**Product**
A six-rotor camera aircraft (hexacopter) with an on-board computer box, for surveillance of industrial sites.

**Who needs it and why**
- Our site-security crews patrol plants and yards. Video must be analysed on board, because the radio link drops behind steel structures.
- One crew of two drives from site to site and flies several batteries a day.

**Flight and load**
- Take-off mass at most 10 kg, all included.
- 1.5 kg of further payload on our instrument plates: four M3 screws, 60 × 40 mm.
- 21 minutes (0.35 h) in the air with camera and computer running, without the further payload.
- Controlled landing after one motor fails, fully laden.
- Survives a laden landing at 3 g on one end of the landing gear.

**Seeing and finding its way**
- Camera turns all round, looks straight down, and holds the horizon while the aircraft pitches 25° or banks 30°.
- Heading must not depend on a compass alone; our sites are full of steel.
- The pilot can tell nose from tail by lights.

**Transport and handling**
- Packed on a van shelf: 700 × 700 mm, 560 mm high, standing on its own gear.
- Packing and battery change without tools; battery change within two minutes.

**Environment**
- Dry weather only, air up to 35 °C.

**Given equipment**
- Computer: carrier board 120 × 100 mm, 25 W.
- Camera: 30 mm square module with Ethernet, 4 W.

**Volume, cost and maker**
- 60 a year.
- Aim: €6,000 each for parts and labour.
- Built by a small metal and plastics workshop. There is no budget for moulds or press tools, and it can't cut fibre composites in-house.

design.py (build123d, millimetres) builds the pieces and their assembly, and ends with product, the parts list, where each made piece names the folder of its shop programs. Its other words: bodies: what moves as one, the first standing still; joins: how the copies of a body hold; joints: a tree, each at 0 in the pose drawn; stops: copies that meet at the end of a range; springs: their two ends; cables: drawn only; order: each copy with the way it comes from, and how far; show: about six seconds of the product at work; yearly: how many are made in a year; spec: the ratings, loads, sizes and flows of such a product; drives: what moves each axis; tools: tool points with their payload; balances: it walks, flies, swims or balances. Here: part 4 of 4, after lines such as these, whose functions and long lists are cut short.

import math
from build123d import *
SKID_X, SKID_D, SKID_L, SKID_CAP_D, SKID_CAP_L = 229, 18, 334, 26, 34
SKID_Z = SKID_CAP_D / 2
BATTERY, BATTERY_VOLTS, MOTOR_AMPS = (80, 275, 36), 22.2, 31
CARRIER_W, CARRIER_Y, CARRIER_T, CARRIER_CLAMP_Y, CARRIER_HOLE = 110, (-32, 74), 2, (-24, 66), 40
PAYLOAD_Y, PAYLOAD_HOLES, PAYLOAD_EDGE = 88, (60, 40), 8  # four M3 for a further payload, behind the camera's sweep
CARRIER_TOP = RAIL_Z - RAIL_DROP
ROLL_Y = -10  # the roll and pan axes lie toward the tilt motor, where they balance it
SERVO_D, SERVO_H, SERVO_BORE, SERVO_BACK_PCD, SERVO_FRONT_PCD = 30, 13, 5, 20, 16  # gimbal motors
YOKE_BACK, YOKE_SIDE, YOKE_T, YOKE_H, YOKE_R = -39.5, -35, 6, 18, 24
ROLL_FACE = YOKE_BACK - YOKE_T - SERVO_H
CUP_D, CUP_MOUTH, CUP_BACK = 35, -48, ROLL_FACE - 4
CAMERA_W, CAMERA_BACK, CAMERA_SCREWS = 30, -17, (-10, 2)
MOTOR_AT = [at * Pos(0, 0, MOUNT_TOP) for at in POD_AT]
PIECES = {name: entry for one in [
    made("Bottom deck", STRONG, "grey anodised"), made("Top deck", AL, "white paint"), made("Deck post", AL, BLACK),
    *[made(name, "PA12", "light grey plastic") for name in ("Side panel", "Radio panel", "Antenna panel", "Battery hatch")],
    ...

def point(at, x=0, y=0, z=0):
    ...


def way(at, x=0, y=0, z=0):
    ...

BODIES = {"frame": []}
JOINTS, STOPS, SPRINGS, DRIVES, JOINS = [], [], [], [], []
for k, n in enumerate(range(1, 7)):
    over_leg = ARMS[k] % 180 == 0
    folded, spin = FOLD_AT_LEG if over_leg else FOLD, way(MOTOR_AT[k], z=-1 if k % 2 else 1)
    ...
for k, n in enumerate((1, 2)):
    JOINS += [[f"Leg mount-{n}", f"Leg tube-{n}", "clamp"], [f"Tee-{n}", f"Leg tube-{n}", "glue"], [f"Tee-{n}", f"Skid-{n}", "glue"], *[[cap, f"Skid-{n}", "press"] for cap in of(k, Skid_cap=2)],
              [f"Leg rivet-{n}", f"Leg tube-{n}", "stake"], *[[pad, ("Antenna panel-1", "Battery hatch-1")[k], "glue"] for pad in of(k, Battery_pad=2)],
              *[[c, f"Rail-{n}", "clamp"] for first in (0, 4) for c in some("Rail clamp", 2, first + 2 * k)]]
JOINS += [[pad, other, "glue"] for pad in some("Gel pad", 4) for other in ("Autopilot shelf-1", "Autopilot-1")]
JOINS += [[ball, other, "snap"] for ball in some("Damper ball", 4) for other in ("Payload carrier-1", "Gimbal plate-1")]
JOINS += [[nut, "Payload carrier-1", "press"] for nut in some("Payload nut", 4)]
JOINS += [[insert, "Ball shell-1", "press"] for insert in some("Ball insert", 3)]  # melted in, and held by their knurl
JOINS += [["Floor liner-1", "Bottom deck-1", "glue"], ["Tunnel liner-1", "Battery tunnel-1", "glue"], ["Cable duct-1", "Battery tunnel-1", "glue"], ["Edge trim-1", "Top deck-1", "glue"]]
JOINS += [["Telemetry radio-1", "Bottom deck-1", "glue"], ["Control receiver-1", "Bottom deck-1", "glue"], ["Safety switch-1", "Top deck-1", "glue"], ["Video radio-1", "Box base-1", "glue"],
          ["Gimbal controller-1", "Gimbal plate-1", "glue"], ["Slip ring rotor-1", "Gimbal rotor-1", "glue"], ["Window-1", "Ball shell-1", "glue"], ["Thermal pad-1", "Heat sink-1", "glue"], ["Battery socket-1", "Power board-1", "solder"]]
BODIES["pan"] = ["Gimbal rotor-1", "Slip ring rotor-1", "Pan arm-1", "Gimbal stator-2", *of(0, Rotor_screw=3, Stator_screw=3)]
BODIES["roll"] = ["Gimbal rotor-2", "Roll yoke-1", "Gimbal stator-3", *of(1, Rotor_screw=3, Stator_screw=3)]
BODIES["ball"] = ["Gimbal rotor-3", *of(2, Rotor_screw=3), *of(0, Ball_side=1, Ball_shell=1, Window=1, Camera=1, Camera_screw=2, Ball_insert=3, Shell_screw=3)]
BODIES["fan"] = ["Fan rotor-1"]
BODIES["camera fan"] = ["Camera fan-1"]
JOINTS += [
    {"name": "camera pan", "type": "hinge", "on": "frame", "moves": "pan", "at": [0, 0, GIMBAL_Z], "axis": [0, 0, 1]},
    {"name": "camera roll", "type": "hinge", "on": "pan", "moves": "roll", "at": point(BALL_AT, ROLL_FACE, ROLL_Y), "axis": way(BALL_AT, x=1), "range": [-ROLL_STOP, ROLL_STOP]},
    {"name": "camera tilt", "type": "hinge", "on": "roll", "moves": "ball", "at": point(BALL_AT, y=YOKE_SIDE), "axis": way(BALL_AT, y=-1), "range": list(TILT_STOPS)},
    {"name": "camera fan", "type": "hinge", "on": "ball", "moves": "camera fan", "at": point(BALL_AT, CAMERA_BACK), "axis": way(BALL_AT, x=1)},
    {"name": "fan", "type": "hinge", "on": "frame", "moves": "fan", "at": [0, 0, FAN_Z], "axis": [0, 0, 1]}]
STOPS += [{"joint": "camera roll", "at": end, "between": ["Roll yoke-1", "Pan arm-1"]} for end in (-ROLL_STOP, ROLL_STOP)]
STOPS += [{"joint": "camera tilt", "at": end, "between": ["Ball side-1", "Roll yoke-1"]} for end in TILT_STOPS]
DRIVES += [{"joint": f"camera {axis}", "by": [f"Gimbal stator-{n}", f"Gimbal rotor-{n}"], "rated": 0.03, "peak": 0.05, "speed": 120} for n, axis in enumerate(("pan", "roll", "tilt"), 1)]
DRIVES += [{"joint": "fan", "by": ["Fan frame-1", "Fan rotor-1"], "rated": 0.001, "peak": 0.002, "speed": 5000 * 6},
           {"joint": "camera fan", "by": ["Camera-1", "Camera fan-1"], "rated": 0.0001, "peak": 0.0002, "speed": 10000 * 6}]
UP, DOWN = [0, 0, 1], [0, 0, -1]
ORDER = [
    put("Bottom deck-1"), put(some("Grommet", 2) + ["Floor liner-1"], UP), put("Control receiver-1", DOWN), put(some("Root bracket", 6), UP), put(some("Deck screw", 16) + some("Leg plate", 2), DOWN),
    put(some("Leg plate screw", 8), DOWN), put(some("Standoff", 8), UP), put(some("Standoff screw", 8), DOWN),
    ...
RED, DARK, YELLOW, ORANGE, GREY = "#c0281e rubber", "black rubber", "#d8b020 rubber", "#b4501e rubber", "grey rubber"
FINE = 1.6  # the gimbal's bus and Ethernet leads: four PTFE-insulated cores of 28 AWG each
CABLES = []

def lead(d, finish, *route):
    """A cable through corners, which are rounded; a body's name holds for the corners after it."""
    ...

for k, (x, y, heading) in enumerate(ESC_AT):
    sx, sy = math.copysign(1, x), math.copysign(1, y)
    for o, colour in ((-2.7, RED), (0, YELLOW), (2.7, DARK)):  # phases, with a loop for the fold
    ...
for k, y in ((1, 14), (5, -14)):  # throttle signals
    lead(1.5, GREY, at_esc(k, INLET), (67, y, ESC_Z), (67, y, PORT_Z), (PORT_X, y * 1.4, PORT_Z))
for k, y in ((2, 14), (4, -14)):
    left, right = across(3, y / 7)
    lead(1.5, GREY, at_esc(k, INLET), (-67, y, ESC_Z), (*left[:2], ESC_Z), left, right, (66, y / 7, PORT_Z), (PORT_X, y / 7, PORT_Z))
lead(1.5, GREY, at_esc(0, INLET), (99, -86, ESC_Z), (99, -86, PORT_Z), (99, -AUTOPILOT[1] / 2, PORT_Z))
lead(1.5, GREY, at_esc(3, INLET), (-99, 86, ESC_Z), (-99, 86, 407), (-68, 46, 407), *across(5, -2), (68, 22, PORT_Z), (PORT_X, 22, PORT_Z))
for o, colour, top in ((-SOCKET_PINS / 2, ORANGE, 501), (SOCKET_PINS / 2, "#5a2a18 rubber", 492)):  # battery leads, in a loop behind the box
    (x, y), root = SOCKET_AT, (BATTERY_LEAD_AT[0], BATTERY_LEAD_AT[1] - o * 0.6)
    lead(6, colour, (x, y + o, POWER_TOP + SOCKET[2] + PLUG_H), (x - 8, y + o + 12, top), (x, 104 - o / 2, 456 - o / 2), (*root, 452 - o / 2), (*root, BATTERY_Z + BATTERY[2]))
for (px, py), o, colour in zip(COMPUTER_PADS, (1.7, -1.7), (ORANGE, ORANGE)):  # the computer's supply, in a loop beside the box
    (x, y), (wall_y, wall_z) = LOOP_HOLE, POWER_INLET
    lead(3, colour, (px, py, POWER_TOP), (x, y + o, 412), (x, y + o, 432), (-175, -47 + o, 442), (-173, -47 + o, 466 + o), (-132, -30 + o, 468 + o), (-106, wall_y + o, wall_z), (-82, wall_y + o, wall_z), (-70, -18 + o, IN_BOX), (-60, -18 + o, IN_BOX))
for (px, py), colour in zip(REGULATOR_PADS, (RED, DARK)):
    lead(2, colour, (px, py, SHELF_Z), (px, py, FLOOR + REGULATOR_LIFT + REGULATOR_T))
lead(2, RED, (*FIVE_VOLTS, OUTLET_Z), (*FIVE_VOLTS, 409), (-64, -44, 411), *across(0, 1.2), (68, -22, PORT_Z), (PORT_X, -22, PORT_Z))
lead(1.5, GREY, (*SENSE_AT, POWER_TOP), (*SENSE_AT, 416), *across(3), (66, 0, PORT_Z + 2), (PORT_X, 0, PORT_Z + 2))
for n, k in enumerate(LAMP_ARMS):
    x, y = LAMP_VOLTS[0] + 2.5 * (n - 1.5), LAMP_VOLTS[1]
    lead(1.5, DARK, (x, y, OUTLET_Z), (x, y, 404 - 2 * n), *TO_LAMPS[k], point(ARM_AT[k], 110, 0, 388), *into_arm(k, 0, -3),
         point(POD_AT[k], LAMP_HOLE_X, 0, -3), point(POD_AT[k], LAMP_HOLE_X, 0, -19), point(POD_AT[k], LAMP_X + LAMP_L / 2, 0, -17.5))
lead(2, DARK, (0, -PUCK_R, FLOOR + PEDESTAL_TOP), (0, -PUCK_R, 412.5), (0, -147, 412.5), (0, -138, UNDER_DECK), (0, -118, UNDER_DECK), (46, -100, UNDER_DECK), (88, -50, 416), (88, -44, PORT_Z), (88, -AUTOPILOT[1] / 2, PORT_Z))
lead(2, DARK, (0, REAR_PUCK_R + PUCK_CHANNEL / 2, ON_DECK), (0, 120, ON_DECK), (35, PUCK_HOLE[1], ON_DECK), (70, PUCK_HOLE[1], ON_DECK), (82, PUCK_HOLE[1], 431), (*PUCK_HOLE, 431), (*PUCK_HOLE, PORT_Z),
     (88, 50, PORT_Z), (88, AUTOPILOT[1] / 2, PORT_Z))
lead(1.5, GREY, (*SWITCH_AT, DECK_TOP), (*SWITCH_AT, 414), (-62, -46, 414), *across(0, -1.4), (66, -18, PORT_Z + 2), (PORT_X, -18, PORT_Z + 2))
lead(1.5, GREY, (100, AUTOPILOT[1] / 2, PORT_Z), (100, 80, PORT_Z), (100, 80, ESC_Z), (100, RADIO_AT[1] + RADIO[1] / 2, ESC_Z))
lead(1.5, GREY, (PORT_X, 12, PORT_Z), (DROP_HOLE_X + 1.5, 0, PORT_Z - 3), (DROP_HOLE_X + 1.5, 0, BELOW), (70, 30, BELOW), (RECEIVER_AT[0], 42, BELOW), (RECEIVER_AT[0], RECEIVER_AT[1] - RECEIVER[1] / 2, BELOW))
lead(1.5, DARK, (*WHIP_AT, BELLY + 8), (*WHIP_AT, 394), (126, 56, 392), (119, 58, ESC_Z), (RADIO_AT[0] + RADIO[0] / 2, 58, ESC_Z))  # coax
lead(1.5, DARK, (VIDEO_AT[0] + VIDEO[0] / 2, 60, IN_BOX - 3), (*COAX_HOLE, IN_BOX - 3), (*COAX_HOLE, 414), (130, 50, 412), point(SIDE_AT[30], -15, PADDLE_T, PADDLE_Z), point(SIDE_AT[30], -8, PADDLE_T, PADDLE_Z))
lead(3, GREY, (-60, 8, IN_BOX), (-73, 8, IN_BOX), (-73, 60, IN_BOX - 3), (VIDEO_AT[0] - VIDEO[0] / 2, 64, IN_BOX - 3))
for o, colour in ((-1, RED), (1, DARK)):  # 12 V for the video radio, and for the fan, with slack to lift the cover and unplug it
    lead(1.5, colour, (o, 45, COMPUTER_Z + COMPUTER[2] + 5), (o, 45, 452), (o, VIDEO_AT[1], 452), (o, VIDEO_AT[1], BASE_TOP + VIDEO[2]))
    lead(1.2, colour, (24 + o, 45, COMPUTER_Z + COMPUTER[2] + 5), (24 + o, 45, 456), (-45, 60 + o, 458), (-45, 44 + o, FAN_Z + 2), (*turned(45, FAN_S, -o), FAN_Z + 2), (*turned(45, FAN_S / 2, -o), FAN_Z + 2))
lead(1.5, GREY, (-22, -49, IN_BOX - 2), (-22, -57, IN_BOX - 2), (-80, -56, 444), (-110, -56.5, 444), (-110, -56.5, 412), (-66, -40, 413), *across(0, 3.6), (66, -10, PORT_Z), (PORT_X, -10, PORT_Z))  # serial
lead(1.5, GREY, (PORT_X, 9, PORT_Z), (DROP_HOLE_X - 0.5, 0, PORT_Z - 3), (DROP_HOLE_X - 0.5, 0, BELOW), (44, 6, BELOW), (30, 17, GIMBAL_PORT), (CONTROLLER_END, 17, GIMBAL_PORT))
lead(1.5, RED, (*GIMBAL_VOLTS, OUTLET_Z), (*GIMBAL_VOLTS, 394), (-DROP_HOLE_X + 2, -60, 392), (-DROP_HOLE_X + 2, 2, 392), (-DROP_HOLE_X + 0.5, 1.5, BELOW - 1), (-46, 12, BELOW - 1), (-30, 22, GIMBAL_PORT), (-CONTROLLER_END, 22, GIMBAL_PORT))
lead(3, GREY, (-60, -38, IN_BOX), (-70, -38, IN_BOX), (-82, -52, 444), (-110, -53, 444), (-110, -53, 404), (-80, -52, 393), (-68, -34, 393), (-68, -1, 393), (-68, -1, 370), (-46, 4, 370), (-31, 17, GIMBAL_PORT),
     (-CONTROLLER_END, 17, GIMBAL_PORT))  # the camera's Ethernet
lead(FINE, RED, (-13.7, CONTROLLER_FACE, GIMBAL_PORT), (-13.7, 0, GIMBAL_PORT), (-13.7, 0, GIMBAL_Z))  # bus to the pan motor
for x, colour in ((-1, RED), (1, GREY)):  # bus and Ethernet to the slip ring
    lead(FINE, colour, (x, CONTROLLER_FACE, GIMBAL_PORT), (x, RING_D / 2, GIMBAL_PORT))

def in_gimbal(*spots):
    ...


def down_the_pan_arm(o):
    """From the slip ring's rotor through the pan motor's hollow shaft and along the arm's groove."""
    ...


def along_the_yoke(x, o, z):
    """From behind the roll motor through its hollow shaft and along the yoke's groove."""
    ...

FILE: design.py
def into_the_ball(y, z):
    """From behind the tilt motor through its hollow shaft to the camera."""
    return [*in_gimbal((0.8, y, z), (0.8, YOKE_SIDE + SERVO_H / 2, z)), "ball", *in_gimbal((0.8, -CAMERA_W / 2, z))]


LANE, BEHIND_ROLL, BEHIND_TILT = FINE / 2 + 0.1, ROLL_FACE - FINE / 2 - 0.1, YOKE_SIDE - FINE / 2 - 0.1
lead(FINE, RED, *down_the_pan_arm(LANE), *in_gimbal((BEHIND_ROLL - 0.5, ROLL_Y + LANE, 14), (BEHIND_ROLL, ROLL_Y + LANE, 9)))  # the bus, from motor to motor to camera
lead(FINE, RED, "pan", *in_gimbal((BEHIND_ROLL, ROLL_Y + LANE, 7)), *along_the_yoke(BEHIND_ROLL, LANE, -LANE), *in_gimbal((-13, BEHIND_TILT - 2.7, -LANE), (-7.5, BEHIND_TILT, -LANE)))
lead(FINE, RED, "roll", *in_gimbal((-6, BEHIND_TILT, -LANE)), *into_the_ball(BEHIND_TILT, -LANE))
lead(FINE, GREY, *down_the_pan_arm(-LANE), *in_gimbal((CUP_BACK + 0.5, ROLL_Y - LANE, 12)), *along_the_yoke(CUP_BACK + 0.5, -LANE, LANE), *into_the_ball(BEHIND_TILT - 3, LANE))  # Ethernet


def each(joint, value):
    return {f"{joint} {n}": value for n in range(1, 7)}


PAYLOAD_AT = [0, PAYLOAD_Y, CARRIER_TOP - CARRIER_T]
product = {
    "name": "Surveillance hexacopter with computer box",
    "yearly": 60,
    "pieces": PIECES,
    "bodies": BODIES,
    "joins": JOINS,
    "joints": JOINTS,
    "stops": STOPS,
    "springs": SPRINGS,
    "drives": DRIVES,
    "tools": [{"on": "Payload carrier-1", "at": PAYLOAD_AT, "payload_kg": 1.5}],
    "balances": True,
    "cables": CABLES,
    "order": ORDER,
    "show": [
        {"move": {**each("rotor", 1080), "fan": 1080, "camera fan": 1080, "camera pan": 150, "camera tilt": -80, "camera roll": 20}, "seconds": 2, "steady": True},
        {"move": {**each("rotor", 2520), "fan": 2520, "camera fan": 2520, "camera pan": -180, "camera tilt": 10, "camera roll": -20}, "seconds": 2.7, "steady": True},
        {"move": {**each("rotor", 3240), "fan": 3240, "camera fan": 3240, "camera pan": 0, "camera tilt": 0, "camera roll": 0}, "seconds": 1.3, "steady": True}],
    "spec": {"grams": 7250,
             "volts": BATTERY_VOLTS, "watts": 750, "run_hours": 0.35,
             "loads": [{"on": "Motor mount-1", "newtons": 46, "way": way(MOTOR_AT[0], z=1), "at": point(MOTOR_AT[0])},  # a rotor's full thrust
                       {"on": "Payload carrier-1", "newtons": 56, "way": DOWN, "at": PAYLOAD_AT},  # payload and gimbal at 3 g
                       {"on": "Skid-1", "newtons": 258, "way": UP, "at": [SKID_X, SKID_L / 2 - 5, SKID_Z]}]},  # the laden aircraft lands on one skid's end at 3 g
}
